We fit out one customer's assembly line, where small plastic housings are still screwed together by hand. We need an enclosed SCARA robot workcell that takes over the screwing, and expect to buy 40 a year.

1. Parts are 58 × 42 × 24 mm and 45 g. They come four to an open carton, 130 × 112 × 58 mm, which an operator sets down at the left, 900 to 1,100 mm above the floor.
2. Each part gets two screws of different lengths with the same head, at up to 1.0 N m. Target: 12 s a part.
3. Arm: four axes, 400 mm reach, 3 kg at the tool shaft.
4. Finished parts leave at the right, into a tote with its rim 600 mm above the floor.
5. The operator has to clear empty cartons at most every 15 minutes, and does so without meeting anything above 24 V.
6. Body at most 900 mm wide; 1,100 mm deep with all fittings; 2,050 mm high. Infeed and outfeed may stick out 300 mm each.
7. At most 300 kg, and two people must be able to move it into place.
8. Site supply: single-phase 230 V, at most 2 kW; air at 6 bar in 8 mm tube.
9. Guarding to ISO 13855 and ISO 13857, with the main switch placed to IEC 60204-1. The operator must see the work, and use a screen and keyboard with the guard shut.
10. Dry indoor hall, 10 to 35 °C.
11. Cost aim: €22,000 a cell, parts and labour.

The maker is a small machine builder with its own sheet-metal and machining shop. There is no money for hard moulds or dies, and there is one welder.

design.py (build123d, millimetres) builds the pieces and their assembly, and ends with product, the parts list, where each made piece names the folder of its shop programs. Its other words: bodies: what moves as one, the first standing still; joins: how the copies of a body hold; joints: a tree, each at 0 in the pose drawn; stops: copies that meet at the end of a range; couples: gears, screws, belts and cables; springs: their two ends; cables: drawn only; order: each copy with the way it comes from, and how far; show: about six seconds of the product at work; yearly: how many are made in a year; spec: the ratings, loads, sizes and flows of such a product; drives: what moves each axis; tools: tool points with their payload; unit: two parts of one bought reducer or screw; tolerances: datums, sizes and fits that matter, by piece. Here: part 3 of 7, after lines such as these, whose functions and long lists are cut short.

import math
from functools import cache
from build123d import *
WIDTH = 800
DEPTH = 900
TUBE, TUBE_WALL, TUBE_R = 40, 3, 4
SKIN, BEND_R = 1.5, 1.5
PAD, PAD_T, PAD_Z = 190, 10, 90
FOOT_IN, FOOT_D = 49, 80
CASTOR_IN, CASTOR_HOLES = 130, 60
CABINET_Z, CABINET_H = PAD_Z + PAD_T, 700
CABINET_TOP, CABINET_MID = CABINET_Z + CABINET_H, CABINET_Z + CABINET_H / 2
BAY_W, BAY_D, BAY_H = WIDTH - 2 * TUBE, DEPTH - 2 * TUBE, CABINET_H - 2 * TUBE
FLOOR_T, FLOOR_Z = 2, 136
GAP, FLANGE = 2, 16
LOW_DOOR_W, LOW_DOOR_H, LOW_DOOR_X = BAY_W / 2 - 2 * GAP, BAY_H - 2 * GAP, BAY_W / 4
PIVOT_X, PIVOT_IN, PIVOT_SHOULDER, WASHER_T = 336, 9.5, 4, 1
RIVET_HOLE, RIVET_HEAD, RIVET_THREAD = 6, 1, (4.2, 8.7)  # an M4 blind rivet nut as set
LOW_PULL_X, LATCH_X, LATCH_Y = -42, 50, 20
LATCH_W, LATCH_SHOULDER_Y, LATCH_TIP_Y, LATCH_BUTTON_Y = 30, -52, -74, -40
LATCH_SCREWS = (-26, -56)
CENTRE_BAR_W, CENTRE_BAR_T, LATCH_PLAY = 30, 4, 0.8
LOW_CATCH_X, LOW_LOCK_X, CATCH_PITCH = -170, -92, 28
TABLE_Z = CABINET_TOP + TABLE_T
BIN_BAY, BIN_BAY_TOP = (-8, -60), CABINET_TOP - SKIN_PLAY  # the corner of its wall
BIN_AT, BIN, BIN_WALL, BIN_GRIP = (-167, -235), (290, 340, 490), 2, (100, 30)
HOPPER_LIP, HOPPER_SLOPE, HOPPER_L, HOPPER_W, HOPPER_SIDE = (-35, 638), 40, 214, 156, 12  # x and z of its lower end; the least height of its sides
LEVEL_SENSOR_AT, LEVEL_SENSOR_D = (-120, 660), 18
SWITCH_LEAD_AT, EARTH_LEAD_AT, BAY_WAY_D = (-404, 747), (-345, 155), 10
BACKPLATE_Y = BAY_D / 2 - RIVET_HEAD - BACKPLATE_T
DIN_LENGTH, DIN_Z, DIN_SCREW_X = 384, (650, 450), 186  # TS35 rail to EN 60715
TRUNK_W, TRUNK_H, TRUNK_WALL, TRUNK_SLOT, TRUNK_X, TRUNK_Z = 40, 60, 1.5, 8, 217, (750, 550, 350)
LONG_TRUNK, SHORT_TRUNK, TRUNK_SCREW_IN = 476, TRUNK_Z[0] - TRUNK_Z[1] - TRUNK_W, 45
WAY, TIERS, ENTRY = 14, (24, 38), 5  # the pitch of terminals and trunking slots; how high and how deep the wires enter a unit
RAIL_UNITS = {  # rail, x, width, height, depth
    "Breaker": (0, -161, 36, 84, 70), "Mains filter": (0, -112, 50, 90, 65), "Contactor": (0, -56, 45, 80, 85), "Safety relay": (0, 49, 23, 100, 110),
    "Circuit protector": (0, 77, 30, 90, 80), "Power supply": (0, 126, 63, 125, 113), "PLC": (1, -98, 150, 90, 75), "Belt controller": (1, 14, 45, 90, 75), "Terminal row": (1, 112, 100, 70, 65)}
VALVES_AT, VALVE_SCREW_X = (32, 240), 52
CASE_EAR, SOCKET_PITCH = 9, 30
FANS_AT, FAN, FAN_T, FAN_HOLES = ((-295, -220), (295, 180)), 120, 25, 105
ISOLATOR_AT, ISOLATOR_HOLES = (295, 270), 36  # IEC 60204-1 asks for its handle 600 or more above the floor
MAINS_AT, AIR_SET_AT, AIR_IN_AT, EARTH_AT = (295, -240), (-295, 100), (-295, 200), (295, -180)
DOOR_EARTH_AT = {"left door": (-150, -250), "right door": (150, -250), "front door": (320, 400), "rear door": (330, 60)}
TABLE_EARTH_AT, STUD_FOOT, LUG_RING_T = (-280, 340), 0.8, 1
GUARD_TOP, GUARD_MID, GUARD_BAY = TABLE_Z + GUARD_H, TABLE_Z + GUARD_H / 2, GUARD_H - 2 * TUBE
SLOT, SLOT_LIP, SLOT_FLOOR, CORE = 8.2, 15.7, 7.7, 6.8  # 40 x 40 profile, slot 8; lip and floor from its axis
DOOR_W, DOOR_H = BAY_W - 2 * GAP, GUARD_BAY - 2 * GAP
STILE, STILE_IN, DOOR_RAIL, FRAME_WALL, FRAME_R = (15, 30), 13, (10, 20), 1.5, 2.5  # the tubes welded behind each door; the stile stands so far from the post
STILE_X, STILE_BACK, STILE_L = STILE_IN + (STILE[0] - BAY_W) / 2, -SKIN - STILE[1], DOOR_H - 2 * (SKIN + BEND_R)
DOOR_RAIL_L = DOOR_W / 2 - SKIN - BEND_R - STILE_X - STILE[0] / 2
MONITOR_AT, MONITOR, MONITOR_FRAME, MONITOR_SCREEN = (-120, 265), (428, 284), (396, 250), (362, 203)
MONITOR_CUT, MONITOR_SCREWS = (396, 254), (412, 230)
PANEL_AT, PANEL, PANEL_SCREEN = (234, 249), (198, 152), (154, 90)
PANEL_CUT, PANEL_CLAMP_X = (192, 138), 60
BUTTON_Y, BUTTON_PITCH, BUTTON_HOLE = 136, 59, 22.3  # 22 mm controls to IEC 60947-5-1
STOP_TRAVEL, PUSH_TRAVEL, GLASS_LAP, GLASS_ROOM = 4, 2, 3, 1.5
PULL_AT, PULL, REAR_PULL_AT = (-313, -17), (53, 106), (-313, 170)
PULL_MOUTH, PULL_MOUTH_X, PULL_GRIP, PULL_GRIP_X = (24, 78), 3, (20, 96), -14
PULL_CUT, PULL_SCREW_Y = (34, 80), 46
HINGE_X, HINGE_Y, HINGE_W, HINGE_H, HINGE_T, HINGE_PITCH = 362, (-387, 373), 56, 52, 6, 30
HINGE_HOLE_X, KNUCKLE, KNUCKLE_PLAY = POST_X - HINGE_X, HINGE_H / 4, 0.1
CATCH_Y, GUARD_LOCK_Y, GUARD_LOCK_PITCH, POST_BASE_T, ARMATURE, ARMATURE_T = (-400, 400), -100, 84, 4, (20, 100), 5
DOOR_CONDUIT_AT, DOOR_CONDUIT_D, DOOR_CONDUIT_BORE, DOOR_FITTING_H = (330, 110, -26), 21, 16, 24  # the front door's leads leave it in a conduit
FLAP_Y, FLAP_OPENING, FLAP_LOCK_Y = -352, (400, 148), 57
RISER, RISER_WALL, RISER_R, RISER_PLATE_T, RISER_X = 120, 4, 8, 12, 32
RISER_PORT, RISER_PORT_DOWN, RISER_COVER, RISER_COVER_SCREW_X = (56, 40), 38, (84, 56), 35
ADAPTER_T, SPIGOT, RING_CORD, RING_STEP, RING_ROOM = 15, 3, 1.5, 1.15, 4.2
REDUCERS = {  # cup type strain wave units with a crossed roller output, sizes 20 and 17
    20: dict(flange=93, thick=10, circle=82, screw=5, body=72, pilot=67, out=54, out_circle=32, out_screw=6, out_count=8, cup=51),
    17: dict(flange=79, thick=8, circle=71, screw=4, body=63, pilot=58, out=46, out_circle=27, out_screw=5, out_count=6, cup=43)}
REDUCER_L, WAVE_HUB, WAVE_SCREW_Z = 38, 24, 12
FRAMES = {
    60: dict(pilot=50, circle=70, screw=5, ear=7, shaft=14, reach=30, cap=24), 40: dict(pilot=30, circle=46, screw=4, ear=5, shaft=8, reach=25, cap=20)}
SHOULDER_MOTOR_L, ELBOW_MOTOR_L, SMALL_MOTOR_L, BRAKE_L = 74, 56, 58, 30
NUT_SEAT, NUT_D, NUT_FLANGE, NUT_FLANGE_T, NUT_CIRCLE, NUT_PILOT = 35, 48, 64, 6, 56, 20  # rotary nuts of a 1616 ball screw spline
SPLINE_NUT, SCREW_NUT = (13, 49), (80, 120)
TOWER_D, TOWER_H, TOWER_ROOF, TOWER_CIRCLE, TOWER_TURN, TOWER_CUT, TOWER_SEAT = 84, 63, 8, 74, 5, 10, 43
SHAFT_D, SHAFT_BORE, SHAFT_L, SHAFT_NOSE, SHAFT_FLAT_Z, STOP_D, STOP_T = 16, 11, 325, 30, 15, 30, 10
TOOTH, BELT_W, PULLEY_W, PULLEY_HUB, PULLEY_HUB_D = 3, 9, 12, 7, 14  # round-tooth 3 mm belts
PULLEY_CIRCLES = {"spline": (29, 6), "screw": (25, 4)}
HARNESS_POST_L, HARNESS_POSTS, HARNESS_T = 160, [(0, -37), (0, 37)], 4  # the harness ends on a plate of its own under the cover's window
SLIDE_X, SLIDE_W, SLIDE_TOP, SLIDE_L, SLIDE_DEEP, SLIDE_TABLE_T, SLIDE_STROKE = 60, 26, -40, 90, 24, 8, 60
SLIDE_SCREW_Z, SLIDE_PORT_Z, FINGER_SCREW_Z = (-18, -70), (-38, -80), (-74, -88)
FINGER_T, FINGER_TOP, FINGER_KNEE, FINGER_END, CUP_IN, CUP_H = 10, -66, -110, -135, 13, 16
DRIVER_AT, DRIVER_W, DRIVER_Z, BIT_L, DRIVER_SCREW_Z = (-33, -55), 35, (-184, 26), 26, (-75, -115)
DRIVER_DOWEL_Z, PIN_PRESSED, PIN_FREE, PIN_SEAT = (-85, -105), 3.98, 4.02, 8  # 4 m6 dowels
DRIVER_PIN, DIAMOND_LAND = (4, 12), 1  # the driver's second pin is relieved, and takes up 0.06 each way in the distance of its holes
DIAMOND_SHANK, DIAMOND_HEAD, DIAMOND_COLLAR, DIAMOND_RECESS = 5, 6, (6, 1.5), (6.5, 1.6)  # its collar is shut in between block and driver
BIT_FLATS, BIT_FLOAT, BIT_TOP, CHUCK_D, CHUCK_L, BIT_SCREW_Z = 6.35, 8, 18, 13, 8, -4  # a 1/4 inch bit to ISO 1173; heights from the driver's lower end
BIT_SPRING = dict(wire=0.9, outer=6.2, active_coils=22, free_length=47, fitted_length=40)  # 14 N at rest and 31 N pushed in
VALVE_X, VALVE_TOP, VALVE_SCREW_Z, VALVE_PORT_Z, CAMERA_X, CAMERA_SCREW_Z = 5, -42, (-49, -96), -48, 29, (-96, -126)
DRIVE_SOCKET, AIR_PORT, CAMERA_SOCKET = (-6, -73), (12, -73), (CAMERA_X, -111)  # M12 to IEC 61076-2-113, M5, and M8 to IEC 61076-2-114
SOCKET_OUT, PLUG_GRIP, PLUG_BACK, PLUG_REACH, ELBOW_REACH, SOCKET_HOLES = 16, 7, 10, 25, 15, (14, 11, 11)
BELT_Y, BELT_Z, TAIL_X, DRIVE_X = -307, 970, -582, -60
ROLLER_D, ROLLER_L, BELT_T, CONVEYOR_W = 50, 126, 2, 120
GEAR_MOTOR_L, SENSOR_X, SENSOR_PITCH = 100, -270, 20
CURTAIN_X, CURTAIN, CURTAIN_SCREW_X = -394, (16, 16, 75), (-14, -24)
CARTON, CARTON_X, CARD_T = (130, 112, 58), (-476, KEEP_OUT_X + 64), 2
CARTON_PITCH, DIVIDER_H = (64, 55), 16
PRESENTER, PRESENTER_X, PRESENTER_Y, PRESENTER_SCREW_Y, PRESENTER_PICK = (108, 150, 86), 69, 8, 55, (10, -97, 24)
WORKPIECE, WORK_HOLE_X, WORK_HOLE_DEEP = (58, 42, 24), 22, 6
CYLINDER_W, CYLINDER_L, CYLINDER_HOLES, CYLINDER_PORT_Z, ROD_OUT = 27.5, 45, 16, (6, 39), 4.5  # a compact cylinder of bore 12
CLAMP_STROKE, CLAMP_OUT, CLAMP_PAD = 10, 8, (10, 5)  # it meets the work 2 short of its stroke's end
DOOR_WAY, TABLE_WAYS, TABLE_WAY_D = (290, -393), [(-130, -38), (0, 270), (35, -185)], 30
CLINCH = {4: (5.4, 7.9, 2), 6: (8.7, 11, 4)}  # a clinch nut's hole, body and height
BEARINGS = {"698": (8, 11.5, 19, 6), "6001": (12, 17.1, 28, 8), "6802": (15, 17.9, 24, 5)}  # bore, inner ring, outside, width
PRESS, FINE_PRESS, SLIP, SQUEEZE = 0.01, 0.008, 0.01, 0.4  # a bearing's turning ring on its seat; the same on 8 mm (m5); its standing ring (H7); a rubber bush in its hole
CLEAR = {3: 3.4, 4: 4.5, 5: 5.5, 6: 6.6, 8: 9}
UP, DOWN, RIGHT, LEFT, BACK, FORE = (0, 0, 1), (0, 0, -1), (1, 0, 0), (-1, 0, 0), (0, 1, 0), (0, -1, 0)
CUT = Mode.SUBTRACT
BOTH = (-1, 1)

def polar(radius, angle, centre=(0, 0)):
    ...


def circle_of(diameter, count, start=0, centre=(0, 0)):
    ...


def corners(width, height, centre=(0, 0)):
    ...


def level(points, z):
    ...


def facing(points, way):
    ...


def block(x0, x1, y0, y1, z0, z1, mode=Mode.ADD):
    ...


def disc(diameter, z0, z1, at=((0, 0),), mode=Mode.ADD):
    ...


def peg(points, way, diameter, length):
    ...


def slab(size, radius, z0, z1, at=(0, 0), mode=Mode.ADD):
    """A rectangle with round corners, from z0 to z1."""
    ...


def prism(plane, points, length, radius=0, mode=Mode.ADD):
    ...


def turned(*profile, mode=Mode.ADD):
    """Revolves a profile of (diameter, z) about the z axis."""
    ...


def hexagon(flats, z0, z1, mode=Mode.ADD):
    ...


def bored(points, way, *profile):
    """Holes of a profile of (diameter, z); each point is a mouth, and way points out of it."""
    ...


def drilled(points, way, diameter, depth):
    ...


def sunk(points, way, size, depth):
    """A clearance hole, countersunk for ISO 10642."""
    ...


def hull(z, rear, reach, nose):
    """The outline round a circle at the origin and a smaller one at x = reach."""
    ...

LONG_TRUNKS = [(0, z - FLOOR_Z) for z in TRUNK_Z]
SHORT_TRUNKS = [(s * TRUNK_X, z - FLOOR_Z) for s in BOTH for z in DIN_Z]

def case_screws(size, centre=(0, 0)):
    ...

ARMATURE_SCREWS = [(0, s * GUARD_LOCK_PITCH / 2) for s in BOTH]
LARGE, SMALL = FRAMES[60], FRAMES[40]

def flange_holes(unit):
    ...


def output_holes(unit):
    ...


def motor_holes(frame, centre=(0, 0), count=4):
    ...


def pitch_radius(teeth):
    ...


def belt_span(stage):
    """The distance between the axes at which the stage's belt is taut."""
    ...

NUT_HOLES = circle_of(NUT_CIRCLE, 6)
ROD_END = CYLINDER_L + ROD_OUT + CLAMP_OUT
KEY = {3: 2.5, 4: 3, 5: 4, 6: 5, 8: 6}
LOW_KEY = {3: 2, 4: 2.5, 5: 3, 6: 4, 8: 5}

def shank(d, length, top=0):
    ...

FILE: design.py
def make_cap_screw(d, length):
    head = {3: 5.5, 4: 7, 5: 8.5, 6: 10, 8: 13}[d]
    with BuildPart() as screw:
        turned(*shank(d, length), (head, 0), (head, 0.9 * d), (0.9 * head, d), (0, d))
        hexagon(KEY[d], 0.45 * d, d, CUT)
    return screw.part


def make_button_screw(d, length):
    head, high = {3: 5.7, 4: 7.6, 5: 9.5, 6: 10.5, 8: 14}[d], 0.55 * d
    with BuildPart() as screw:
        turned(*shank(d, length), (head, 0), (head, 0.15 * high), (0.8 * head, 0.6 * high), (0.45 * head, high), (0, high))
        hexagon(LOW_KEY[d], 0.4 * high, high, CUT)
    return screw.part


def make_countersunk_screw(d, length):
    with BuildPart() as screw:
        turned(*shank(d, length, -0.62 * d), (2.24 * d, 0), (0, 0))
        hexagon(LOW_KEY[d], -0.44 * d, 0, CUT)
    return screw.part


def make_set_screw(d, length):
    with BuildPart() as screw:
        turned(*shank(d, length), (0, 0))
        hexagon(d / 2, -0.39 * length, 0, CUT)
    return screw.part


def make_pivot_screw():
    """Its origin is under the head."""
    with BuildPart() as screw:
        turned(*shank(5, PIVOT_SHOULDER + 8, -PIVOT_SHOULDER), (6, -PIVOT_SHOULDER), (6, 0), (10, 0), (10, 4.5), (0, 4.5))
        hexagon(3, 2, 4.5, CUT)
    return screw.part


def make_ring(bore, outside, high):
    with BuildPart() as ring:
        turned((bore, 0), (outside, 0), (outside, high), (bore, high))
    return ring.part


def make_nut(d, flats, high):
    with BuildPart() as nut:
        hexagon(flats, 0, high)
        disc(d, 0, high, mode=CUT)
    return nut.part


def make_flange_nut():
    with BuildPart() as nut:
        disc(10, 0, 0.9)
        hexagon(7, 0, 4.6)
        disc(4, 0, 4.6, mode=CUT)
    return nut.part


def make_clinch_nut(d):
    hole, body, high = CLINCH[d]
    with BuildPart() as nut:
        turned((d, -0.9), (hole, -0.9), (hole, 0), (body, 0), (body, high), (d, high))
    return nut.part


def make_insert():
    with BuildPart() as insert:
        turned((4, -8), (5, -8), (5, 0), (4, 0))
    return insert.part


def make_clinch_stud():
    """It is pressed in flush, and lies hidden under the coat."""
    with BuildPart() as stud:
        turned((0, 0), (4, 0), (4, 11.5), (3.1, 12), (0, 12))
    return stud.part


def make_weld_stud():
    with BuildPart() as stud:
        turned((0, 0), (10, 0), (10, STUD_FOOT), (4, STUD_FOOT), (4, 7.5), (3.1, 8), (0, 8))
    return stud.part


def make_rivet_nut(wall):
    """Its head lies on z = 0, and its neck is folded to a collar behind the tube's wall."""
    neck, end = RIVET_THREAD
    with BuildPart() as nut:
        turned((4.7, RIVET_HEAD), (9, RIVET_HEAD), (9, 0), (RIVET_HOLE, 0), (RIVET_HOLE, -wall), (8.1, -wall), (8.1, -neck), (5.9, -neck), (5.9, -end), (4, -end), (4, -neck), (4.7, -neck))
    return nut.part


def make_slot_nut(d):
    """For slot 8; z = 0 is the profile's face, and y runs along the slot."""
    lip = SLOT_LIP - TUBE / 2
    with BuildPart() as nut:
        half = [(3.9, lip + 2), (3.9, lip), (8, lip), (8, lip - 3.5), (7, lip - 4.5)]
        prism(Plane.XZ.offset(-7), half + [(-x, z) for x, z in half[::-1]], 14)
        disc(d, lip - 4.5, 0, mode=CUT)
    return nut.part


def make_dowel(d, length):
    with BuildPart() as pin:
        turned((0, 0), (0.8 * d, 0), (d, 0.1 * d), (d, length - 0.1 * d), (0.8 * d, length), (0, length))
    return pin.part


def make_diamond_pin():
    """An m6 shank under a collar that seats on z = 0, and a g6 head that bears on two lands only, which look to +x and -x."""
    d, (collar, high), top = DRIVER_PIN[0], DIAMOND_COLLAR, DIAMOND_COLLAR[1] + DIAMOND_HEAD
    head, neck = d - SLIP, 0.75 * d
    land = math.degrees(math.asin(DIAMOND_LAND / head))
    half = [polar(head / 2, -land), (0.6 * d, 0), polar(head / 2, land), (0, 0.45 * d)]
    with BuildPart() as pin:
        turned((0, -DIAMOND_SHANK), (0.8 * d, -DIAMOND_SHANK), (d, 0.1 * d - DIAMOND_SHANK), (d, 0), (collar, 0), (collar, high),
               (neck, high), (neck, high + 1), (head, high + 1), (head, top - 0.1 * d), (0.8 * d, top), (0, top))
        with BuildSketch(Plane.XY.offset(high)):
            Circle(d)
            Polygon(*half, *[(-x, -y) for x, y in half], align=None, mode=CUT)
        extrude(amount=DIAMOND_HEAD, mode=CUT)
    return pin.part


def make_harness_post():
    with BuildPart() as post:
        hexagon(10, 0, HARNESS_POST_L)
        turned(*shank(5, 7), (0, 0))
        drilled([(0, 0, HARNESS_POST_L)], UP, 5, 12)
    return post.part


def make_o_ring(bore):
    with BuildPart() as ring:
        Torus((bore + RING_CORD) / 2, RING_CORD / 2)
    return ring.part


def make_inner_ring(name):
    bore, race, _, width = BEARINGS[name]
    return make_ring(bore, race, width)


def make_outer_ring(name):
    _, race, outside, width = BEARINGS[name]
    with BuildPart() as ring:
        turned((race + 0.1, 0.3), (outside - 2.5, 0.3), (outside - 2.5, 0), (outside, 0), (outside, width), (outside - 2.5, width), (outside - 2.5, width - 0.3), (race + 0.1, width - 0.3))
    return ring.part


# ================================================================ bought fittings of cabinet and guard
def make_levelling_foot():
    with BuildPart() as foot:
        turned((0, 0), (FOOT_D, 0), (FOOT_D, 4), (FOOT_D - 6, 8), (34, 19), (22, 22), (16, 22), (16, 120), (0, 120))
        hexagon(22, 22, 32)
    return foot.part


def make_castor_fork():
    with BuildPart() as fork:
        slab((80, 80), 6, -4, 0)
        disc(48, -16, -4)
        prism(Plane.XZ.offset(-20), [(-18, -14), (18, -14), (30, -52), (26, -62), (14, -62)], 40)
        block(-40, 60, -16, 16, -70, -20, CUT)
        peg([(20, -20, -54)], BACK, 10, 40)
        drilled(level(corners(CASTOR_HOLES, CASTOR_HOLES), 0), UP, CLEAR[6], 4)
    return fork.part


def make_castor_wheel():
    with BuildPart() as wheel:
        turned((10, -15), (56, -15), (60, -12), (60, 12), (56, 15), (10, 15))
    return wheel.part


def make_pull_frame():
    """The fingers go in at its mouth, and hook behind the ridged grip on its -x side."""
    with BuildPart() as frame:
        slab(PULL, 4, 0, 6)
        chamfer(frame.edges().group_by(Axis.Z)[-1], 2.5)
        with BuildSketch(Plane.XY.offset(6)), Locations((PULL_GRIP_X, 0)):
            Rectangle(*PULL_GRIP)
        extrude(amount=3, taper=70)
        slab(PULL_MOUTH, 5, 0, 9, (PULL_MOUTH_X, 0), CUT)
        drilled([(0, s * PULL_SCREW_Y, 0) for s in BOTH], DOWN, 3, 5.3)
    return frame.part


def make_pull_pocket():
    with BuildPart() as pocket:
        slab((PULL_CUT[0] - 0.6, PULL_CUT[1] - 0.6), 4, -14, 0)
        slab((PULL_CUT[0] - 4, PULL_CUT[1] - 4), 3, -12.5, 0, mode=CUT)
    return pocket.part


LATCH_CAM_Z = -FLANGE - CENTRE_BAR_T - LATCH_PLAY


def make_latch_housing():
    w = LATCH_W / 2
    with BuildPart() as housing:
        with BuildSketch() as outline:
            with BuildLine():
                Polyline((-w, 0), (-w, LATCH_SHOULDER_Y), (0, LATCH_TIP_Y), (w, LATCH_SHOULDER_Y), (w, 0))
                ThreePointArc((w, 0), (0, w), (-w, 0))
            make_face()
            fillet(outline.vertices().group_by(Axis.Y)[1], 20)
            fillet(outline.vertices().group_by(Axis.Y)[0], 7)
        extrude(amount=9)
        fillet(housing.edges().group_by(Axis.Z)[-1], 2)
        disc(20, LATCH_CAM_Z + 0.1, 0)
        disc(15, 9, 12, [(0, LATCH_BUTTON_Y)])
        block(-0.8, 0.8, LATCH_BUTTON_Y - 4, LATCH_BUTTON_Y + 4, 9, 12, CUT)
        disc(10.1, LATCH_CAM_Z, 9, mode=CUT)
        drilled([(0, y, 0) for y in LATCH_SCREWS], DOWN, 4, 7.8)
    return housing.part


def make_latch_handle():
    with BuildPart() as handle:
        turned((0, LATCH_CAM_Z), (10, LATCH_CAM_Z), (10, 9), (25, 9), (25, 12), (21, 15), (12, 17), (0, 17))
        with BuildSketch(Plane.XY.offset(9.2)), Locations((0, -16)):
            SlotOverall(30, 17, rotation=90)
        extrude(amount=5)
    return handle.part


def make_latch_cam():
    with BuildPart() as cam:
        slab((56, 18), 6, LATCH_CAM_Z - 3, LATCH_CAM_Z, (-18, 0))
        hexagon(10, LATCH_CAM_Z - 7, LATCH_CAM_Z - 3)
    return cam.part


def make_lock_barrel():
    with BuildPart() as barrel:
        turned((12.1, -10), (19, -10), (19, 0), (23, 0), (23, 1.5), (19, 4), (12.1, 4))
    return barrel.part


def make_lock_plug():
    with BuildPart() as plug:
        turned((0, -10), (12, -10), (12, 4), (14, 4), (14, 4.6), (0, 4.6))
        block(-0.8, 0.8, -4, 4, 0, 5, CUT)
    return plug.part


def make_lock_cam():
    tip = FLAP_OPENING[1] / 2 - FLAP_LOCK_Y
    with BuildPart() as cam:
        prism(Plane.YZ.offset(-6), [(-8, -10), (-8, -12), (tip + 1, -12), (tip + 1, -4.1), (tip + 4, -4.1), (tip + 4, -2.1), (tip - 1, -2.1), (tip - 1, -10)], 12)
        disc(8, -14.5, -12)
    return cam.part


def hinge_leaf(side, knuckles, gaps):
    """A leaf of the die-cast hinge; the pin lies along y at z = HINGE_T."""
    slab((HINGE_W / 2 - 0.2, HINGE_H), 3, 0, HINGE_T, (side * (HINGE_W / 4 + 0.1), 0))
    for y0, y1 in gaps:
        drilled([(0, y1, HINGE_T)], BACK, 11.4, y1 - y0)
        block(-2, 2, y0, y1, 0, HINGE_T, CUT)
    for y0, y1 in knuckles:
        peg([(0, y0, HINGE_T)], BACK, 11, y1 - y0)
    sunk([(side * HINGE_HOLE_X, s * HINGE_PITCH / 2, HINGE_T) for s in BOTH], UP, 6, HINGE_T)


def make_post_leaf():
    k = KNUCKLE
    with BuildPart() as leaf:
        hinge_leaf(1, [(-2 * k, -k), (0, k)], [(-k, 0), (k, 2 * k)])
        peg([(0, -k, HINGE_T)], BACK, 5, 3 * k)
    return leaf.part


def make_door_leaf():
    k = KNUCKLE
    with BuildPart() as leaf:
        hinge_leaf(-1, [(-k, -KNUCKLE_PLAY), (k, 2 * k)], [(-2 * k, -k), (-KNUCKLE_PLAY, k)])
        drilled([(0, 2 * k, HINGE_T)], BACK, 5.06, 3 * k)
    return leaf.part


def make_door_catch():
    """It is screwed on x = 0, and its nose reaches round the door's flange to the sheet."""
    with BuildPart() as catch:
        block(0, 6, -20, 20, -8, 3.6)
        block(0, 22, -9, 9, -8, 3.6)
        block(8, 22, -9, 9, 0, TUBE / 2 - SKIN)
        drilled([(6, s * CATCH_PITCH / 2, 0) for s in BOTH], RIGHT, CLEAR[4], 6)
    return catch.part


def on_post(pitch, half, nose, face, deep):
    """A base that is screwed on x = 0, to a post's slot or to the rail over the bin's door, and a body that reaches behind the door's tube; face is its depth in the door."""
    front = face + TUBE / 2
    block(0, POST_BASE_T, -pitch / 2 - 6, pitch / 2 + 6, front - deep, 3.6)
    block(0, nose, -half, half, front - deep, front)
    drilled([(POST_BASE_T, s * pitch / 2, 0) for s in BOTH], RIGHT, CLEAR[4], POST_BASE_T)


def make_guard_catch():
    """The door's stile shuts against it, and its magnet keeps it there."""
    with BuildPart() as catch:
        on_post(CATCH_PITCH, 9, STILE_IN + STILE[0], STILE_BACK, 12)
    return catch.part


def make_guard_lock():
    """Its magnet holds the armature on a guard door's stile, or on the rest behind the bin's door, until the arm stands still."""
    with BuildPart() as lock:
        on_post(GUARD_LOCK_PITCH, GUARD_LOCK_PITCH / 2 - 8, STILE_IN + (STILE[0] + ARMATURE[0]) / 2, STILE_BACK - RIVET_HEAD - ARMATURE_T, 25)
    return lock.part


def make_armature():
    with BuildPart() as plate:
        slab(ARMATURE, 3, -ARMATURE_T, 0)
        drilled(level(ARMATURE_SCREWS, 0), UP, CLEAR[4], ARMATURE_T)
    return plate.part


def make_level_sensor():
    """Its collar lies on z = 0, and it looks toward -z."""
    with BuildPart() as sensor:
        disc(LEVEL_SENSOR_D, -10, 45)
        hexagon(24, 0, 4)
    return sensor.part


def make_light_curtain(side):
    """Its beams run toward y on that side."""
    w, d, h = CURTAIN
    with BuildPart() as curtain:
        slab((w, d), 2, 0, h)
        block(CURTAIN_SCREW_X[1] - 5, 0, -d / 2, d / 2, 0, 3)
        block(-4, 4, side * (d / 2 - 0.5), side * d / 2, 2, h - 3, CUT)
        drilled([(x, 0, 3) for x in CURTAIN_SCREW_X], UP, CLEAR[3], 3)
    return curtain.part


def make_carton_bin():
    with BuildPart() as tub:
        slab(BIN[:2], 15, 0, BIN[2])
        slab(grown(BIN, -BIN_WALL), 15 - BIN_WALL, BIN_WALL, BIN[2], mode=CUT)
        with BuildSketch(Plane.XZ), Locations((0, BIN[2] - 1.5 * BIN_GRIP[1])):
            SlotOverall(*BIN_GRIP)
        extrude(amount=BIN[1], mode=CUT)
    return tub.part


def grown(size, by):
    return size[0] + 2 * by, size[1] + 2 * by


def glazing(size, top):
    """A screen's opening, and the rebate behind it in which the glass lies with room all round."""
    slab(size, 0, 4, top, mode=CUT)
    slab(grown(size, GLASS_LAP + GLASS_ROOM), 0, 4, 5.2, mode=CUT)


def make_monitor_case():
    with BuildPart() as case:
        slab(MONITOR, 12, 0, 8)
        chamfer(case.edges().group_by(Axis.Z)[-1], 1.5)
        slab((MONITOR_CUT[0] - 2, MONITOR_CUT[1] - 2), 4, -40, 0)
        slab(MONITOR_FRAME, 12, 4, 8, mode=CUT)
        drilled(level(corners(*MONITOR_SCREWS), 0), DOWN, 4, 7.3)
    return case.part


def make_monitor_frame():
    with BuildPart() as frame:
        slab(MONITOR_FRAME, 12, 4, 7.5)
        glazing(MONITOR_SCREEN, 7.5)
    return frame.part


def make_screen(size):
    with BuildPart() as screen:
        slab(grown(size, GLASS_LAP), 0, 4, 5.1)
    return screen.part


def make_panel_case():
    with BuildPart() as case:
        slab(PANEL, 5, 0, 6)
        chamfer(case.edges().group_by(Axis.Z)[-1], 1)
        slab((PANEL_CUT[0] - 1, PANEL_CUT[1] - 1), 3, -32, 0)
        glazing(PANEL_SCREEN, 6)
        for at in corners(2 * PANEL_CLAMP_X, PANEL_CUT[1] - 1):
            slab((10, 6), 0, -14, -8, at, CUT)
    return case.part


def make_panel_clamp():
    with BuildPart() as clamp:
        block(-7, 7, 0, 9, -14, -SKIN)
        block(-5, 5, -3, 0, -14, -8)
    return clamp.part


def well(d, top, travel):
    """The profile of the room in which a button's plunger slides."""
    return (d + 0.06, top), (d + 0.06, top - 3), (d + 1.6, top - 3), (d + 1.6, top - 6 - travel), (0, top - 6 - travel)


def plunger(d, top):
    return (0, top - 6), (d + 1.5, top - 6), (d + 1.5, top - 3), (d, top - 3)


def make_stop_button():
    with BuildPart() as button:
        turned((0, -16), (22, -16), (22, 1), (29, 1), (29, 9), *well(18, 9, STOP_TRAVEL))
    return button.part


def make_stop_mushroom():
    with BuildPart() as mushroom:
        turned(*plunger(18, 9), (18, 17), (30, 19), (30, 25), (26, 28.5), (14, 31), (0, 31))
    return mushroom.part


def make_stop_contacts():
    with BuildPart() as contacts:
        block(-15, 15, -16, 22, -42, 0)
        disc(22, -15, 0, mode=CUT)
    return contacts.part


def make_push_button():
    with BuildPart() as button:
        turned((0, -30), (22, -30), (22, 1), (25, 1), (25, 2.5), (22, 4.5), *well(16, 4.5, PUSH_TRAVEL))
    return button.part


def make_button_cap(d, top):
    with BuildPart() as cap:
        turned(*plunger(d, top), (d, top + 0.5), (0, top + 1.2))
    return cap.part


def make_legend_plate():
    with BuildPart() as plate:
        disc(29, 0, 1)
        block(-14.5, 14.5, -27, 0, 0, 1)
        disc(BUTTON_HOLE, 0, 1, mode=CUT)
    return plate.part


# ================================================================ bought controls
def make_din_rail():
    half = [(13.5, 0), (13.5, 6.5), (17.5, 6.5), (17.5, 7.5), (12.5, 7.5), (12.5, 1)]
    with BuildPart() as rail:
        prism(Plane.YZ.offset(-DIN_LENGTH / 2), half + [(-y, z) for y, z in half[::-1]], DIN_LENGTH)
        drilled([(s * DIN_SCREW_X, 0, 1) for s in BOTH], UP, CLEAR[4], 1)
    return rail.part


def make_rail_unit(name):
    """A case that clips on the rail, with its terminals stepped back above and below."""
    _, middle, w, h, d = RAIL_UNITS[name]
    half = [(16.9, 6.5), (17.5, 6.5), (17.5, 7.5)][::-1] + [(17.6, 3), (h / 2, 3), (h / 2, 0.7 * d), (0.3 * h, 0.7 * d), (0.3 * h, d)]
    terminals = [x - middle for x in range(-12 * WAY, 13 * WAY, WAY) if abs(x - middle) < w / 2 - 4]
    with BuildPart() as unit:
        prism(Plane.YZ.offset(-w / 2), half + [(-y, z) for y, z in half[::-1]], w)
        for s in BOTH:
            drilled([(x, s * 0.4 * h, 0.7 * d) for x in terminals], UP, 5, 2)
            drilled([(x, s * h / 2, z) for x in terminals for z in TIERS], (0, s, 0), 8, ENTRY)
    return unit.part


def make_trunking(length):
    """Slotted wiring trunking along x."""
    with BuildPart() as trunking:
        slab((length, TRUNK_W), 0, 0, TRUNK_H)
        slab((length, TRUNK_W - 2 * TRUNK_WALL), 0, TRUNK_WALL, TRUNK_H, mode=CUT)
        with Locations((0, 0, TRUNK_H)), GridLocations(WAY, 0, 2 * round(length / WAY / 2) - 1, 1):
            Box(TRUNK_SLOT, TRUNK_W, 2 * TRUNK_H - 20, mode=CUT)
        drilled([(s * (length / 2 - TRUNK_SCREW_IN), 0, TRUNK_WALL) for s in BOTH], UP, CLEAR[4], TRUNK_WALL)
    return trunking.part


def make_trunking_lid(length):
    with BuildPart() as lid:
        slab((length, TRUNK_W), 0, TRUNK_H, TRUNK_H + TRUNK_WALL)
        for s in BOTH:
            slab((length, TRUNK_WALL), 0, TRUNK_H - 4, TRUNK_H, (0, s * (TRUNK_W - 3 * TRUNK_WALL) / 2))
    return lid.part


def make_case(size, sockets):
    """A sheet steel case with mounting ears, vents in its top and sockets toward -y."""
    w, d, h = size
    with BuildPart() as case:
        slab((w, d), 4, 0, h)
        slab((w + 4 * CASE_EAR, d - 30), 4, 0, 2)
        drilled(level(case_screws(size), 2), UP, CLEAR[4], 2)
        for k in range(6):
            block(-w / 3, w / 3, 14 * k, 14 * k + 6, h - 2, h, CUT)
        for k, across in enumerate(sockets):
            peg([(SOCKET_PITCH * (k - (len(sockets) - 1) / 2), -d / 2, h / 2)], FORE, across, 14)
    return case.part


def make_valve_island():
    with BuildPart() as island:
        slab((2 * VALVE_SCREW_X + 14, 70), 3, 0, 6)
        block(-42, 42, -35, 35, 6, 24)
        for s in BOTH:
            block(s, s * 41, -35, 55, 24, 50)
        drilled([(s * VALVE_SCREW_X, 0, 6) for s in BOTH], UP, CLEAR[4], 6)
    return island.part


def make_fan():
    with BuildPart() as fan:
        slab((FAN, FAN), 6, -FAN_T, 0)
        disc(FAN - 5, -FAN_T, 0, mode=CUT)
        disc(42, 1 - FAN_T, -1)
        block(-FAN / 2, FAN / 2, -3, 3, -FAN_T, 3 - FAN_T)
        for k in range(7):
            with Locations(Rot(0, 0, 360 * k / 7) * Pos(37, 0, -11) * Rot(35, 0, 0)):
                Box(36, 24, 1.2)
        drilled(level(corners(FAN_HOLES, FAN_HOLES), 0), UP, CLEAR[4], FAN_T)
    return fan.part


def make_fan_filter():
    with BuildPart() as cover:
        slab((FAN + 4, FAN + 4), 6, 0, 8)
        for k in range(-4, 5):
            block(-45, 45, 11 * k - 3.5, 11 * k + 3.5, 0, 8, CUT)
        drilled(level(corners(FAN_HOLES, FAN_HOLES), 8), UP, CLEAR[4], 8)
    return cover.part


def make_isolator():
    with BuildPart() as switch:
        slab((48, 48), 3, -55, 0)
        disc(8, 0, SKIN)
        drilled(level(corners(ISOLATOR_HOLES, ISOLATOR_HOLES), 0), UP, 4, 12)
    return switch.part


def make_isolator_knob():
    with BuildPart() as knob:
        slab((48, 48), 3, 0, 6)
        disc(32, 6, 14)
        slab((10, 38), 3, 6, 28)
        drilled(level(corners(ISOLATOR_HOLES, ISOLATOR_HOLES), 6), UP, CLEAR[4], 6)
    return knob.part


def make_air_set():
    with BuildPart() as unit:
        slab((44, 40), 4, 0, 50)
        peg([(0, 20, 28)], BACK, 30, 40)
        peg([(0, -20, 28)], FORE, 36, 75)
        disc(38, 50, 66)
        drilled([(22, 0, 28)], RIGHT, 8.2, 44)  # push-in ports for 8 mm tube
        drilled([(s * 14, 0, 0) for s in BOTH], DOWN, 4, 10)
    return unit.part


def make_gland(thread, flats, cup, high, bore, socket):
    """A screwed fitting for a cable or a conduit, which enters the socket in its top."""
    with BuildPart() as gland:
        turned((0, -9), (thread, -9), (thread, 0), (cup, 0), (cup, high - 2), (cup - 3, high), (0, high))
        hexagon(flats, 0, 5)
        disc(socket, high / 2, high, mode=CUT)
        disc(bore, -9, high / 2, mode=CUT)
    return gland.part


def make_shaft_bush():
    """It sits over the shaft's top and leaves its whole bore to the head's lines."""
    grip = SHAFT_D - SQUEEZE
    with BuildPart() as bush:
        turned((grip, -5), (20, -5), (20, 5), (SHAFT_BORE + 6, 5), (SHAFT_BORE + 2, 3.5), (SHAFT_BORE, 0), (grip, 0))
    return bush.part


def make_bush(bore, outside, length, flange):
    with BuildPart() as bush:
        turned((bore, -length), (outside - 1, -length), (outside, 0.5 - length), (outside, 0), (flange, 0), (flange, 1), (bore + 1, 1), (bore, 0.5))
    return bush.part


def make_port_grommet():
    with BuildPart() as grommet:
        slab(grown(RISER_PORT, SQUEEZE / 2 - 1), 5, -RISER_WALL - 1, SKIN)
        slab(grown(RISER_PORT, 1), 7, SKIN, SKIN + 1.5)
        slab(grown(RISER_PORT, -2.5), 3.5, -RISER_WALL - 1, SKIN + 1.5, mode=CUT)
    return grommet.part


# ================================================================ bought parts of the arm
def make_stator(size, length, pilot=None):
    """A servo's body: its flange on z = 0, its shaft toward +z."""
    f = FRAMES[size]
    notch = f["circle"] / 8 ** 0.5 - 1.2 * f["screw"]
    with BuildPart() as stator:
        slab((size, size), size / 10, -length, 0)
        for i in BOTH:
            for j in BOTH:
                slab((size, size), f["screw"], -length, -f["ear"], (i * (notch + size / 2), j * (notch + size / 2)), CUT)
        disc((pilot or f["pilot"]) - 0.02, 0, 2.5)
        drilled(level(motor_holes(f), 0), UP, CLEAR[f["screw"]], f["ear"])
        turned((0, 2.5), (f["shaft"] + 0.05, 2.5), (f["shaft"] + 0.05, -10), (size / 2 + 1, -10), (size / 2 + 1, 10 - length), (f["shaft"] + 0.05, 10 - length), (f["shaft"] + 0.05, -length), (0, -length), mode=CUT)
    return stator.part


def make_rotor(size, length):
    f = FRAMES[size]
    d, reach = f["shaft"], f["reach"]
    with BuildPart() as rotor:
        turned((0, reach), (d - 1, reach), (d, reach - 0.5), (d, -10.05), (size / 2, -10.05), (size / 2, 10.05 - length), (d, 10.05 - length), (d, 0.5 - length), (0, 0.5 - length))
        if size == 60:
            block(0, d / 2 + 2, -2.5, 2.5, 12, reach - 2)  # 5 mm key
        else:
            block(d / 2 - 0.5, d, -d, d, 3, reach, CUT)
    return rotor.part


def make_encoder(size):
    """The encoder's cap, with the sockets for power and signal toward +x."""
    high = FRAMES[size]["cap"]
    with BuildPart() as cap:
        turned((0, 0), (0.76 * size, 0), (0.76 * size, 2 - high), (0.76 * size - 4, -high), (0, -high))
        block(0, size / 2, -size / 5, size / 5, 3 - high, -3)
        disc(size / 2, -high / 2, 0, mode=CUT)
    return cap.part


def make_brake():
    with BuildPart() as brake:
        turned((0, 0), (34, 0), (34, -BRAKE_L), (0, -BRAKE_L))
        block(0, 20, -6, 6, 6 - BRAKE_L, -6)
    return brake.part


def make_circular_spline(size):
    u = REDUCERS[size]
    with BuildPart() as spline:
        turned((u["cup"] + 0.1, -SPIGOT), (u["pilot"] - 1, -SPIGOT), (u["pilot"], 0.5 - SPIGOT), (u["pilot"], 0), (u["flange"], 0), (u["flange"], u["thick"]), (u["cup"] + 3, u["thick"]), (u["cup"] + 3, 7), (u["cup"] + 0.1, 7))
        drilled(level(flange_holes(u), u["thick"]), UP, CLEAR[u["screw"]], u["thick"])
    return spline.part


def roller_race(d):
    return [(d, 24), (d, 26.5), (d + 6, 29.5), (d, 32.5)]


def make_roller_ring(size):
    """The outer ring of the crossed roller bearing."""
    u = REDUCERS[size]
    with BuildPart() as ring:
        turned((u["cup"] + 3, u["thick"]), (u["cup"] + 3, 24), *roller_race(u["out"] + 0.06), (u["out"] + 0.06, 35), (u["body"] - 2, 35), (u["body"], 34), (u["body"], u["thick"]))
    return ring.part


def make_reducer_output(size):
    u = REDUCERS[size]
    with BuildPart() as output:
        turned((0, 24), *roller_race(u["out"]), (u["out"], REDUCER_L - 0.5), (u["out"] - 1, REDUCER_L), (0, REDUCER_L))
        drilled(level(output_holes(u), REDUCER_L), UP, u["out_screw"], 13)
    return output.part


def make_flexspline(size):
    cup = REDUCERS[size]["cup"]
    with BuildPart() as flexspline:
        turned((cup - 1.2, -1), (cup, -1), (cup, 23.4), (cup - 14, 23.4), (cup - 14, 24), (0, 24), (0, 20), (cup - 14, 20), (cup - 14, 22.8), (cup - 1.2, 22.8))
    return flexspline.part


def make_wave_generator(size):
    d, bore = REDUCERS[size]["cup"] - 1.3, LARGE["shaft"]
    with BuildPart() as generator:
        turned((bore, -5), (WAVE_HUB, -5), (WAVE_HUB, 0), (d, 0), (d, 7), (WAVE_HUB, 7), (WAVE_HUB, 17), (bore, 17))
        block(0, bore / 2 + 2.3, -2.5, 2.5, -5, 17, CUT)
        drilled([(0, WAVE_HUB / 2, WAVE_SCREW_Z)], BACK, 4, WAVE_HUB / 2)
    return generator.part


GROOVES = circle_of(SHAFT_D + 0.6, 3)


def make_shaft():
    """The ball screw spline shaft, in the forearm's heading; its lower end on z = 0."""
    r = SHAFT_D / 2
    with BuildPart() as shaft:
        turned((SHAFT_BORE, 0), (SHAFT_D - 1, 0), (SHAFT_D, 0.5), (SHAFT_D, SHAFT_L - 0.5), (SHAFT_D - 1, SHAFT_L), (SHAFT_BORE, SHAFT_L))
        disc(3, 0, SHAFT_L, GROOVES, CUT)
        block(-SHAFT_D, 1 - r, -r, r, SHAFT_FLAT_Z - 5, SHAFT_FLAT_Z + 5, CUT)
    return shaft.part


def nut_race(d, z0, z1):
    return [(d, z0 + 3), (d + 4, z0 + 5), (d + 4, z1 - 5), (d, z1 - 3)]


def make_nut_ring():
    """The outer ring of a rotary nut's angular contact bearing; its flange seats on z = 0."""
    with BuildPart() as ring:
        turned((36.06, -15), *nut_race(36.06, -15, NUT_FLANGE_T), (36.06, NUT_FLANGE_T), (NUT_FLANGE, NUT_FLANGE_T), (NUT_FLANGE, 0), (NUT_D, 0), (NUT_D, -14.5), (NUT_D - 1, -15))
        drilled(level(NUT_HOLES, NUT_FLANGE_T), UP, CLEAR[4], NUT_FLANGE_T)
    return ring.part


def make_spline_nut():
    low, high, bore = *SPLINE_NUT, SHAFT_D + 0.05
    with BuildPart() as nut:
        turned((bore, low), (31, low), (31, low + 5), (36, low + 5), *nut_race(36, NUT_SEAT - 15, NUT_SEAT + NUT_FLANGE_T), (36, high), (NUT_PILOT, high), (NUT_PILOT, high + 2), (bore, high + 2))
        disc(2.94, low + 3, high - 3, GROOVES)  # the rows of balls
        drilled(level(circle_of(*PULLEY_CIRCLES["spline"]), high), UP, 3, 10)
    return nut.part


def make_screw_nut():
    low, high, bore, seat = *SCREW_NUT, SHAFT_D + 0.05, NUT_SEAT + TOWER_H
    with BuildPart() as nut:
        turned((bore, low - 2), (NUT_PILOT, low - 2), (NUT_PILOT, low), (32, low), (32, low + 2), (36, low + 2), *nut_race(36, seat - 15, seat + NUT_FLANGE_T), (36, high - 12), (32, high - 12), (32, high), (bore, high))
        drilled(level(circle_of(*PULLEY_CIRCLES["screw"]), low), DOWN, 3, 10)
    return nut.part


def make_stop_collar():
    with BuildPart() as collar:
        turned((SHAFT_D, 0), (STOP_D - 1, 0), (STOP_D, 0.5), (STOP_D, STOP_T - 0.5), (STOP_D - 1, STOP_T), (SHAFT_D, STOP_T))
        block(-STOP_D, 0, -0.6, 0.6, 0, STOP_T, CUT)
        drilled([(-11.5, 12, STOP_T / 2)], BACK, 7.4, 8)
        peg([(-11.5, -4, STOP_T / 2)], BACK, 4, 8)
        peg([(-11.5, 4, STOP_T / 2)], BACK, 6.6, 3.5)
    return collar.part

def belt_point(stage, s, out):
    """The point that lies s along the belt, clockwise from the driven pulley, and out beyond its pitch line."""
    r1, r2, span = pitch_radius(stage[0]), pitch_radius(stage[1]), belt_span(stage)
    a = math.asin((r1 - r2) / span)
    run, wrap = span * math.cos(a), r2 * (math.pi - 2 * a)
    if s < run:
        return (r1 + out) * math.sin(a) + s * math.cos(a), (r1 + out) * math.cos(a) - s * math.sin(a)
    if s < run + wrap:
        return polar(r2 + out, math.degrees(math.pi / 2 - a - (s - run) / r2), (span, 0))
    if s < 2 * run + wrap:
        s -= run + wrap
        return span + (r2 + out) * math.sin(a) - s * math.cos(a), -(r2 + out) * math.cos(a) - s * math.sin(a)
    return polar(r1 + out, math.degrees(a - math.pi / 2 - (s - 2 * run - wrap) / r1))


def make_timing_belt(stage):
    tooth = [(-0.9, -0.39), (-0.45, -1.4), (0.45, -1.4), (0.9, -0.39)]
    with BuildPart() as belt:
        extrude(hull(-BELT_W / 2, pitch_radius(stage[0]) + 0.8, belt_span(stage), pitch_radius(stage[1]) + 0.8), amount=BELT_W, dir=UP)
        prism(Plane.XY.offset(-BELT_W / 2), [belt_point(stage, (k + 0.5) * TOOTH + u, out) for k in range(stage[2]) for u, out in tooth], BELT_W, mode=CUT)
    return belt.part


def make_pulley(stage, which, heading, hub=0, screw=0, holes=None):
    """Pulley 0 or 1 of a stage, its grooves in step with the belt: with a hub and a set screw on the side hub, or with a bolt circle.
    The small one has no lower flange, so that it comes down into its slack belt."""
    teeth, h, span = stage[which], PULLEY_W / 2, belt_span(stage)
    r = pitch_radius(teeth)
    x, y = belt_point(stage, (math.floor(span / TOOTH) + 2.5) * TOOTH if which else (stage[2] - 0.5) * TOOTH, 0)
    with BuildPart() as pulley:
        with BuildSketch():
            Circle(r - 0.42)
            with PolarLocations(r - 0.7, teeth, heading + math.degrees(math.atan2(y, x - which * span))):
                Circle(1.02, mode=CUT)
        extrude(amount=h - 1, both=True)
        disc(round(2 * r + 3), h - 1, h)
        if which:
            turned((0, -h), (2 * r - 4, -h), (2 * r - 3, 1 - h), (0, 1 - h))
        else:
            disc(round(2 * r + 3), 1 - h, -h)
        if holes:
            disc(NUT_PILOT + 0.03, -h, h, mode=CUT)
            disc(CLEAR[3], -h, h, circle_of(*holes), CUT)
        else:
            disc(PULLEY_HUB_D, hub * (h - 1), hub * (h + PULLEY_HUB))
            disc(SMALL["shaft"] + 0.02, -h - PULLEY_HUB, h + PULLEY_HUB, mode=CUT)
            drilled([(screw * PULLEY_HUB_D / 2, 0, hub * (h + PULLEY_HUB / 2))], (screw, 0, 0), 3, PULLEY_HUB_D / 2)
    return pulley.part


def make_battery():
    with BuildPart() as holder:
        slab((52, 18), 3, -7, 0)
        slab((36, 18), 3, -14, 0)
        drilled([(s * 22, 0, 0) for s in BOTH], UP, 3, 7)
    return holder.part


def make_release_button():
    with BuildPart() as button:
        turned((0, -18), (12, -18), (12, 0), (15, 0), (14, 2), *well(8, 2, PUSH_TRAVEL))
    return button.part


# ================================================================ bought tooling
SLIDE_BORE_AT, SLIDE_RAIL = [(0, -15.5)], [(-1.5, -SLIDE_DEEP), (-2.5, -SLIDE_DEEP - 3), (2.5, -SLIDE_DEEP - 3), (1.5, -SLIDE_DEEP)]


def make_slide_body():
    """Its back on y = 0, its top on z = 0."""
    w = SLIDE_W / 2
    with BuildPart() as body:
        block(-w, w, -SLIDE_DEEP, 0, -SLIDE_L, 0)
        for s in BOTH:
            prism(Plane.XY.offset(-SLIDE_L), [(x + s * 8, y) for x, y in SLIDE_RAIL], SLIDE_L - 1)
            drilled([(s * w, -12, z) for z in SLIDE_PORT_Z], (s, 0, 0), 5, 5.5)
        disc(12, -18 - SLIDE_STROKE, -8, SLIDE_BORE_AT, CUT)
        disc(6.05, -SLIDE_L, -18, SLIDE_BORE_AT, CUT)
        drilled([(0, 0, z) for z in SLIDE_SCREW_Z], BACK, 4, 9)
    return body.part


def make_slide_table():
    w, front = SLIDE_W / 2, -SLIDE_DEEP - SLIDE_TABLE_T
    with BuildPart() as table:
        block(-w, w, front, -SLIDE_DEEP - 0.05, -SLIDE_L, -1)
        for s in BOTH:
            prism(Plane.XY.offset(-SLIDE_L), [(1.03 * x + s * 8, y - 0.04 * (y < -SLIDE_DEEP)) for x, y in SLIDE_RAIL], SLIDE_L, mode=CUT)
        block(-w, w, front, -4, -SLIDE_L - 8, -SLIDE_L)
        disc(6, -SLIDE_L, -18, SLIDE_BORE_AT)
        disc(11.94, -18, -8, SLIDE_BORE_AT)
        block(-3, 3, front, front + 0.5, FINGER_TOP + 2, -18, CUT)
        drilled([(0, front, z) for z in FINGER_SCREW_Z], FORE, 4, 7.3)
    return table.part


def make_slide_sensor():
    with BuildPart() as sensor:
        block(-6, 10, -20, -8, 0, 14)
        peg([(10, -14, 10)], RIGHT, 5, 14)
    return sensor.part


def make_speed_controller():
    """Its tube comes from +x."""
    with BuildPart() as valve:
        turned((0, -4), (5, -4), (5, 0), (11, 0), (11, 17), (5, 17), (5, 21), (7, 21), (7, 25), (0, 25))
        peg([(0, 0, 10)], RIGHT, 10, 15)
        drilled([(15, 0, 10)], RIGHT, 4.1, 8)
    return valve.part


def make_vacuum_cup():
    with BuildPart() as cup:
        turned((0, 6), (5, 6), (5, 0), (10, 0), (10, -8), (6, -9), (10, -11), (6, -12.5), (14, -CUP_H), (12.5, -CUP_H), (0, 3 - CUP_H))
        peg([(0, 0, -4)], BACK, 4, 11)
    return cup.part


def make_driver():
    low, high = DRIVER_Z
    with BuildPart() as driver:
        slab((DRIVER_W, DRIVER_W), 8, low, high)
        chamfer(driver.edges().group_by(Axis.Z)[0], 2)
        turned((0, low), (CHUCK_D + 0.05, low), (CHUCK_D + 0.05, low + 20), (20.5, low + 20), (20.5, low + 60), (0, low + 60), mode=CUT)
        drilled([(0, DRIVER_W / 2, z) for z in DRIVER_SCREW_Z], BACK, 4, 9)
        drilled([(0, DRIVER_W / 2, z) for z in DRIVER_DOWEL_Z], BACK, PIN_FREE, PIN_SEAT)
    return driver.part


def make_driver_spindle():
    """The bit slides in its hexagon, against the spring behind it."""
    low = DRIVER_Z[0]
    with BuildPart() as spindle:
        turned((0, low - CHUCK_L), (CHUCK_D - 1, low - CHUCK_L), (CHUCK_D, low - CHUCK_L + 0.5), (CHUCK_D, low + 20.05), (20, low + 20.05), (20, low + 59.95), (0, low + 59.95))
        hexagon(BIT_FLATS + 0.05, low - CHUCK_L, low + BIT_TOP + BIT_SPRING["fitted_length"], CUT)
        drilled([(0, CHUCK_D / 2, low + BIT_SCREW_Z)], BACK, 3, CHUCK_D / 2)
    return spindle.part


def make_bit():
    """The tip of a screw in the spindle stands in its neck, and ends its travel both ways."""
    neck = BIT_SCREW_Z + 1.5, BIT_SCREW_Z - 1.5 - BIT_FLOAT
    with BuildPart() as bit:
        turned((0, -BIT_L), (1, -BIT_L), (4, 4 - BIT_L), (4, BIT_TOP), (0, BIT_TOP))
        hexagon(BIT_FLATS, neck[0], BIT_TOP)
        hexagon(BIT_FLATS, neck[1] - 2.5, neck[1])
    return bit.part


def keyed_socket(at, thread):
    """A round socket in a unit's back, which reaches through the head's plate."""
    peg([(at[0], 0, at[1])], BACK, thread, SOCKET_OUT)
    drilled([(at[0], SOCKET_OUT, at[1])], BACK, thread - 3, PLUG_GRIP)
    block(at[0] - 0.6, at[0] + 0.6, 0, SOCKET_OUT, at[1] + thread / 2 - 2.5, at[1] + thread / 2 - 1)


def make_ejector():
    """The block with the slides' valves, the cups' ejectors and the head's junctions; its back on y = 0. Its top is stepped down under the shaft, so that the lines can turn."""
    with BuildPart() as unit:
        block(-19, 19, -34, 0, -81, -26)
        block(-19, 8, -42, 0, -34, -20)
        block(-19, 19, -28, 0, VALVE_TOP, -20, CUT)
        block(-15, 5, -30, 0, -107, -81)
        disc(12, -124, -107, [(-5, -17)])
        block(-15, 4, -34, -32, -78, -58, CUT)
        drilled([(12, -34, z) for z in (-46, -59, -72)] + [(x, -34, -50) for x in (-14, 3)], FORE, 4, 4)
        drilled([(0, 0, z) for z in VALVE_SCREW_Z], BACK, 4, 10)
        drilled([(AIR_PORT[0] - VALVE_X, 0, AIR_PORT[1])], BACK, 5, 5.5)
        keyed_socket((DRIVE_SOCKET[0] - VALVE_X, DRIVE_SOCKET[1]), 12)
    return unit.part


def make_angled_plug(thread, lead):
    """Its nut goes over a socket that ends on z = 0, and its lead leaves toward +x."""
    body = thread + 3
    with BuildPart() as plug:
        turned((0, 0), (thread, 0), (thread, -PLUG_GRIP), (body, -PLUG_GRIP), (body, PLUG_BACK + body / 2), (0, PLUG_BACK + body / 2))
        peg([(0, 0, PLUG_BACK)], RIGHT, body - 1, PLUG_REACH)
        drilled([(PLUG_REACH, 0, PLUG_BACK)], RIGHT, lead + 0.1, 8)
    return plug.part


def make_air_elbow():
    """Its tube comes from +x."""
    out = SOCKET_OUT + PLUG_BACK
    with BuildPart() as elbow:
        turned((0, -4), (5, -4), (5, 0), (10, 0), (10, out + 5), (0, out + 5))
        peg([(0, 0, out)], RIGHT, 9, ELBOW_REACH)
        drilled([(ELBOW_REACH, 0, out)], RIGHT, 4.1, 8)
    return elbow.part


def make_camera():
    with BuildPart() as camera:
        block(-16, 16, -32, 0, -138, -84)
        drilled([(0, 0, z) for z in CAMERA_SCREW_Z], BACK, 4, 10)
        keyed_socket((0, CAMERA_SOCKET[1]), 8)
    return camera.part


def make_lens():
    with BuildPart() as lens:
        turned((0, 0), (22, 0), (22, -6), (26, -6), (26, -22), (21, -22), (20, -19), (0, -19))
    return lens.part


def make_conveyor_belt():
    with BuildPart() as belt:
        with BuildSketch(Plane.XZ):
            SlotCenterToCenter(DRIVE_X - TAIL_X, ROLLER_D + 2 * BELT_T)
            SlotCenterToCenter(DRIVE_X - TAIL_X, ROLLER_D, mode=CUT)
        extrude(amount=CONVEYOR_W / 2, both=True)
    return belt.part


def make_photo_sensor():
    with BuildPart() as sensor:
        slab((SENSOR_PITCH + 8, 12), 2, 0, 3)
        slab((12, 12), 1, 0, 20)
        peg([(0, 6, 13)], BACK, 7, 1)
        drilled([(s * SENSOR_PITCH / 2, 0, 3) for s in BOTH], UP, CLEAR[3], 3)
    return sensor.part


def make_carton():
    w, d, h = CARTON
    with BuildPart() as carton:
        slab((w, d), 1, 0, h)
        slab((w - 2 * CARD_T, d - 2 * CARD_T), 0, CARD_T, h, mode=CUT)
        for size in ((CARD_T, d - CARD_T), (w - CARD_T, CARD_T)):  # dividers give each part a cell
            slab(size, 0, CARD_T, CARD_T + DIVIDER_H)
    return carton.part


def make_carton_lid():
    """The operator takes it off before he starts the belt."""
    w, d, h = CARTON
    with BuildPart() as lid:
        block(-w / 2 - 14, w / 2, -d / 2, d / 2, h, h + CARD_T)
    return lid.part


def make_presenter():
    """A screw presenter: its rail brings the screws out at -y."""
    (w, d, h), (x, y, z) = PRESENTER, PRESENTER_PICK
    with BuildPart() as presenter:
        block(-w / 2, w / 2, -d / 2, d / 2, 0, h)
        fillet(presenter.edges().filter_by(Axis.X).group_by(Axis.Z)[-1], 6)
        block(-34, 34, -30, 60, h - 3, h, CUT)
        disc(14, h - 3, h + 7, [(28, -22)])
        block(x - 14, x + 14, y - 4, -d / 2, 12, z)
        block(x - 24, x + 24, y + 8, -d / 2, 6, 12)
        block(x - 2, x + 2, y - 4, -d / 2, z - 3, z, CUT)
        block(6, 46, -d / 2, 1.5 - d / 2, 46, 74, CUT)
        drilled([(0, s * PRESENTER_SCREW_Y, 0) for s in BOTH], DOWN, 5, 10)
    return presenter.part


def make_presenter_keypad():
    y = -PRESENTER[1] / 2
    with BuildPart() as keypad:
        block(6, 46, y - 0.5, y + 1.5, 46, 74)
        peg([(x, y - 0.5, 52) for x in (14, 26, 38)], FORE, 5, 1)
    return keypad.part


def make_clamp_cylinder():
    """Its rear on z = 0, its ports toward -y."""
    with BuildPart() as body:
        slab((CYLINDER_W, CYLINDER_W), 3, 0, CYLINDER_L)
        bored([(0, 0, CYLINDER_L)], UP, (6.05, 0), (6.05, -12), (12, -12), (12, -22 - CLAMP_STROKE))
        drilled(level(corners(CYLINDER_HOLES, CYLINDER_HOLES), 0), DOWN, 4, 8)
        drilled([(0, -CYLINDER_W / 2, z) for z in CYLINDER_PORT_Z], FORE, 5, 4.5)
    return body.part


def make_clamp_rod():
    top = CYLINDER_L - 12 - CLAMP_STROKE + CLAMP_OUT
    with BuildPart() as rod:
        turned((0, top - 10), (11.94, top - 10), (11.94, top), (6, top), (6, ROD_END), (0, ROD_END))
        drilled([(0, 0, ROD_END)], UP, 3, 8)
    return rod.part


def make_clamp_pad():
    d, high = CLAMP_PAD
    with BuildPart() as pad:
        turned((0, -5), (3, -5), (3, 0), (d, 0), (d, high - 0.5), (d - 1, high), (0, high))
    return pad.part


def make_workpiece():
    with BuildPart() as work:
        slab(WORKPIECE[:2], 6, 0, WORKPIECE[2])
        drilled([(s * WORK_HOLE_X, 0, WORKPIECE[2]) for s in BOTH], UP, 5.5, WORK_HOLE_DEEP)
    return work.part


# ================================================================ where things stand
def frame(origin, x_dir, z_dir):
    return Plane(origin, x_dir, z_dir).location


def on(place, points, way=UP):
    return [place * spot for spot in facing(points, way)]


WORLD, HALF_TURN, FLIP = Location(), Rot(0, 0, 180), Rot(180, 0, 0)
SIDES = (WORLD, HALF_TURN)
FRONT = frame((0, -DEPTH / 2, 0), RIGHT, FORE)
LEFT_DOOR, RIGHT_DOOR = (FRONT * Pos(s * LOW_DOOR_X, CABINET_MID) for s in BOTH)
LATCH, LOW_PULL = RIGHT_DOOR * Pos(LATCH_X - LOW_DOOR_X, LATCH_Y), LEFT_DOOR * Pos(LOW_PULL_X + LOW_DOOR_X, 0) * HALF_TURN
LOW_CATCH, LOW_LOCK = (FRONT * Pos(x, CABINET_TOP - TUBE - RIVET_HEAD, -TUBE / 2) * Rot(0, 0, -90) for x in (LOW_CATCH_X, LOW_LOCK_X))
SIDE_SKINS = [side * frame((WIDTH / 2 - TUBE_R, 0, CABINET_MID), BACK, RIGHT) for side in SIDES]
RAIL_ZS = (CABINET_Z + TUBE / 2, CABINET_TOP - TUBE / 2)
PADS = [Pos(i * WIDTH / 2, j * DEPTH / 2, PAD_Z) * Rot(0, 0, 90 * k) for k, (i, j) in enumerate(((-1, -1), (1, -1), (1, 1), (-1, 1)))]
CASTORS = [pad * Pos(CASTOR_IN, CASTOR_IN) for pad in PADS]
BACK_SKIN = HALF_TURN * FRONT * Pos(0, CABINET_MID, -TUBE_R)
AIR_SET = BACK_SKIN * Pos(*AIR_SET_AT)
FLOOR, TABLE = Pos(0, 0, FLOOR_Z), Pos(0, 0, TABLE_Z)
HOPPER = Pos(HOPPER_LIP[0], BELT_Y, HOPPER_LIP[1]) * Rot(0, -HOPPER_SLOPE, 0)
LEVEL_SENSOR, EARTH_GROMMET = (frame((x, BIN_BAY[1] + SKIN / 2, z), RIGHT, BACK) for x, z in (LEVEL_SENSOR_AT, EARTH_LEAD_AT))
SWITCH_GROMMET = frame((BIN_BAY[0] + SKIN / 2, *SWITCH_LEAD_AT), BACK, RIGHT)
BACKPLATE = frame((0, BACKPLATE_Y, FLOOR_Z), RIGHT, FORE)
DIN_RAILS = [BACKPLATE * Pos(0, z - FLOOR_Z) for z in DIN_Z]
TRUNKS = [BACKPLATE * Pos(*at) for at in LONG_TRUNKS], [BACKPLATE * Pos(*at) * Rot(0, 0, 90) for at in SHORT_TRUNKS]
VALVES = BACKPLATE * Pos(VALVES_AT[0], VALVES_AT[1] - FLOOR_Z)
GUARD_ZS = (TABLE_Z + TUBE / 2, GUARD_TOP - TUBE / 2)
FRONT_DOOR = FRONT * Pos(0, GUARD_MID)
REAR_DOOR = HALF_TURN * FRONT_DOOR
DOORS = (FRONT_DOOR, REAR_DOOR)
DOOR_EARTHS = {body: door * Pos(*at, -SKIN) * FLIP for (body, at), door in zip(DOOR_EARTH_AT.items(), (LEFT_DOOR, RIGHT_DOOR, *DOORS))}
TABLE_EARTH = Pos(*TABLE_EARTH_AT, CABINET_TOP) * FLIP
HINGES = [door * Pos(HINGE_X, y) for door in DOORS for y in HINGE_Y]
CATCHES, GUARD_LOCKS = ([door * Pos(-BAY_W / 2, y, -TUBE / 2) for door in DOORS for y in heights] for heights in (CATCH_Y, [GUARD_LOCK_Y]))
STILES = [door * frame((STILE_X, 0, STILE_BACK + STILE[1] / 2), RIGHT, BACK) for door in DOORS]
RAIL_IN, RAIL_BEHIND = SKIN + DOOR_RAIL[0] / 2, -SKIN - DOOR_RAIL[1] / 2
DOOR_RAILS = [door * rail for door in DOORS for rail in (*[frame((STILE_X + (STILE[0] + DOOR_RAIL_L) / 2, s * (DOOR_H / 2 - RAIL_IN), RAIL_BEHIND), BACK, RIGHT) for s in BOTH],
                                                         frame((DOOR_W / 2 - RAIL_IN, sum(HINGE_Y) / 2, RAIL_BEHIND), RIGHT, BACK))]
LOW_FACE = LOW_LOCK * Pos(STILE_IN + STILE[0] / 2, 0, TUBE / 2)  # on the face of the bin's door, over its lock's armature
ARMATURES = [*[door * Pos(STILE_X, GUARD_LOCK_Y, STILE_BACK - RIVET_HEAD) for door in DOORS], LOW_FACE * Pos(0, 0, STILE_BACK - RIVET_HEAD)]
DOOR_CONDUIT_ENDS = [TABLE * Pos(*DOOR_WAY), FRONT_DOOR * frame(DOOR_CONDUIT_AT, RIGHT, FORE)]
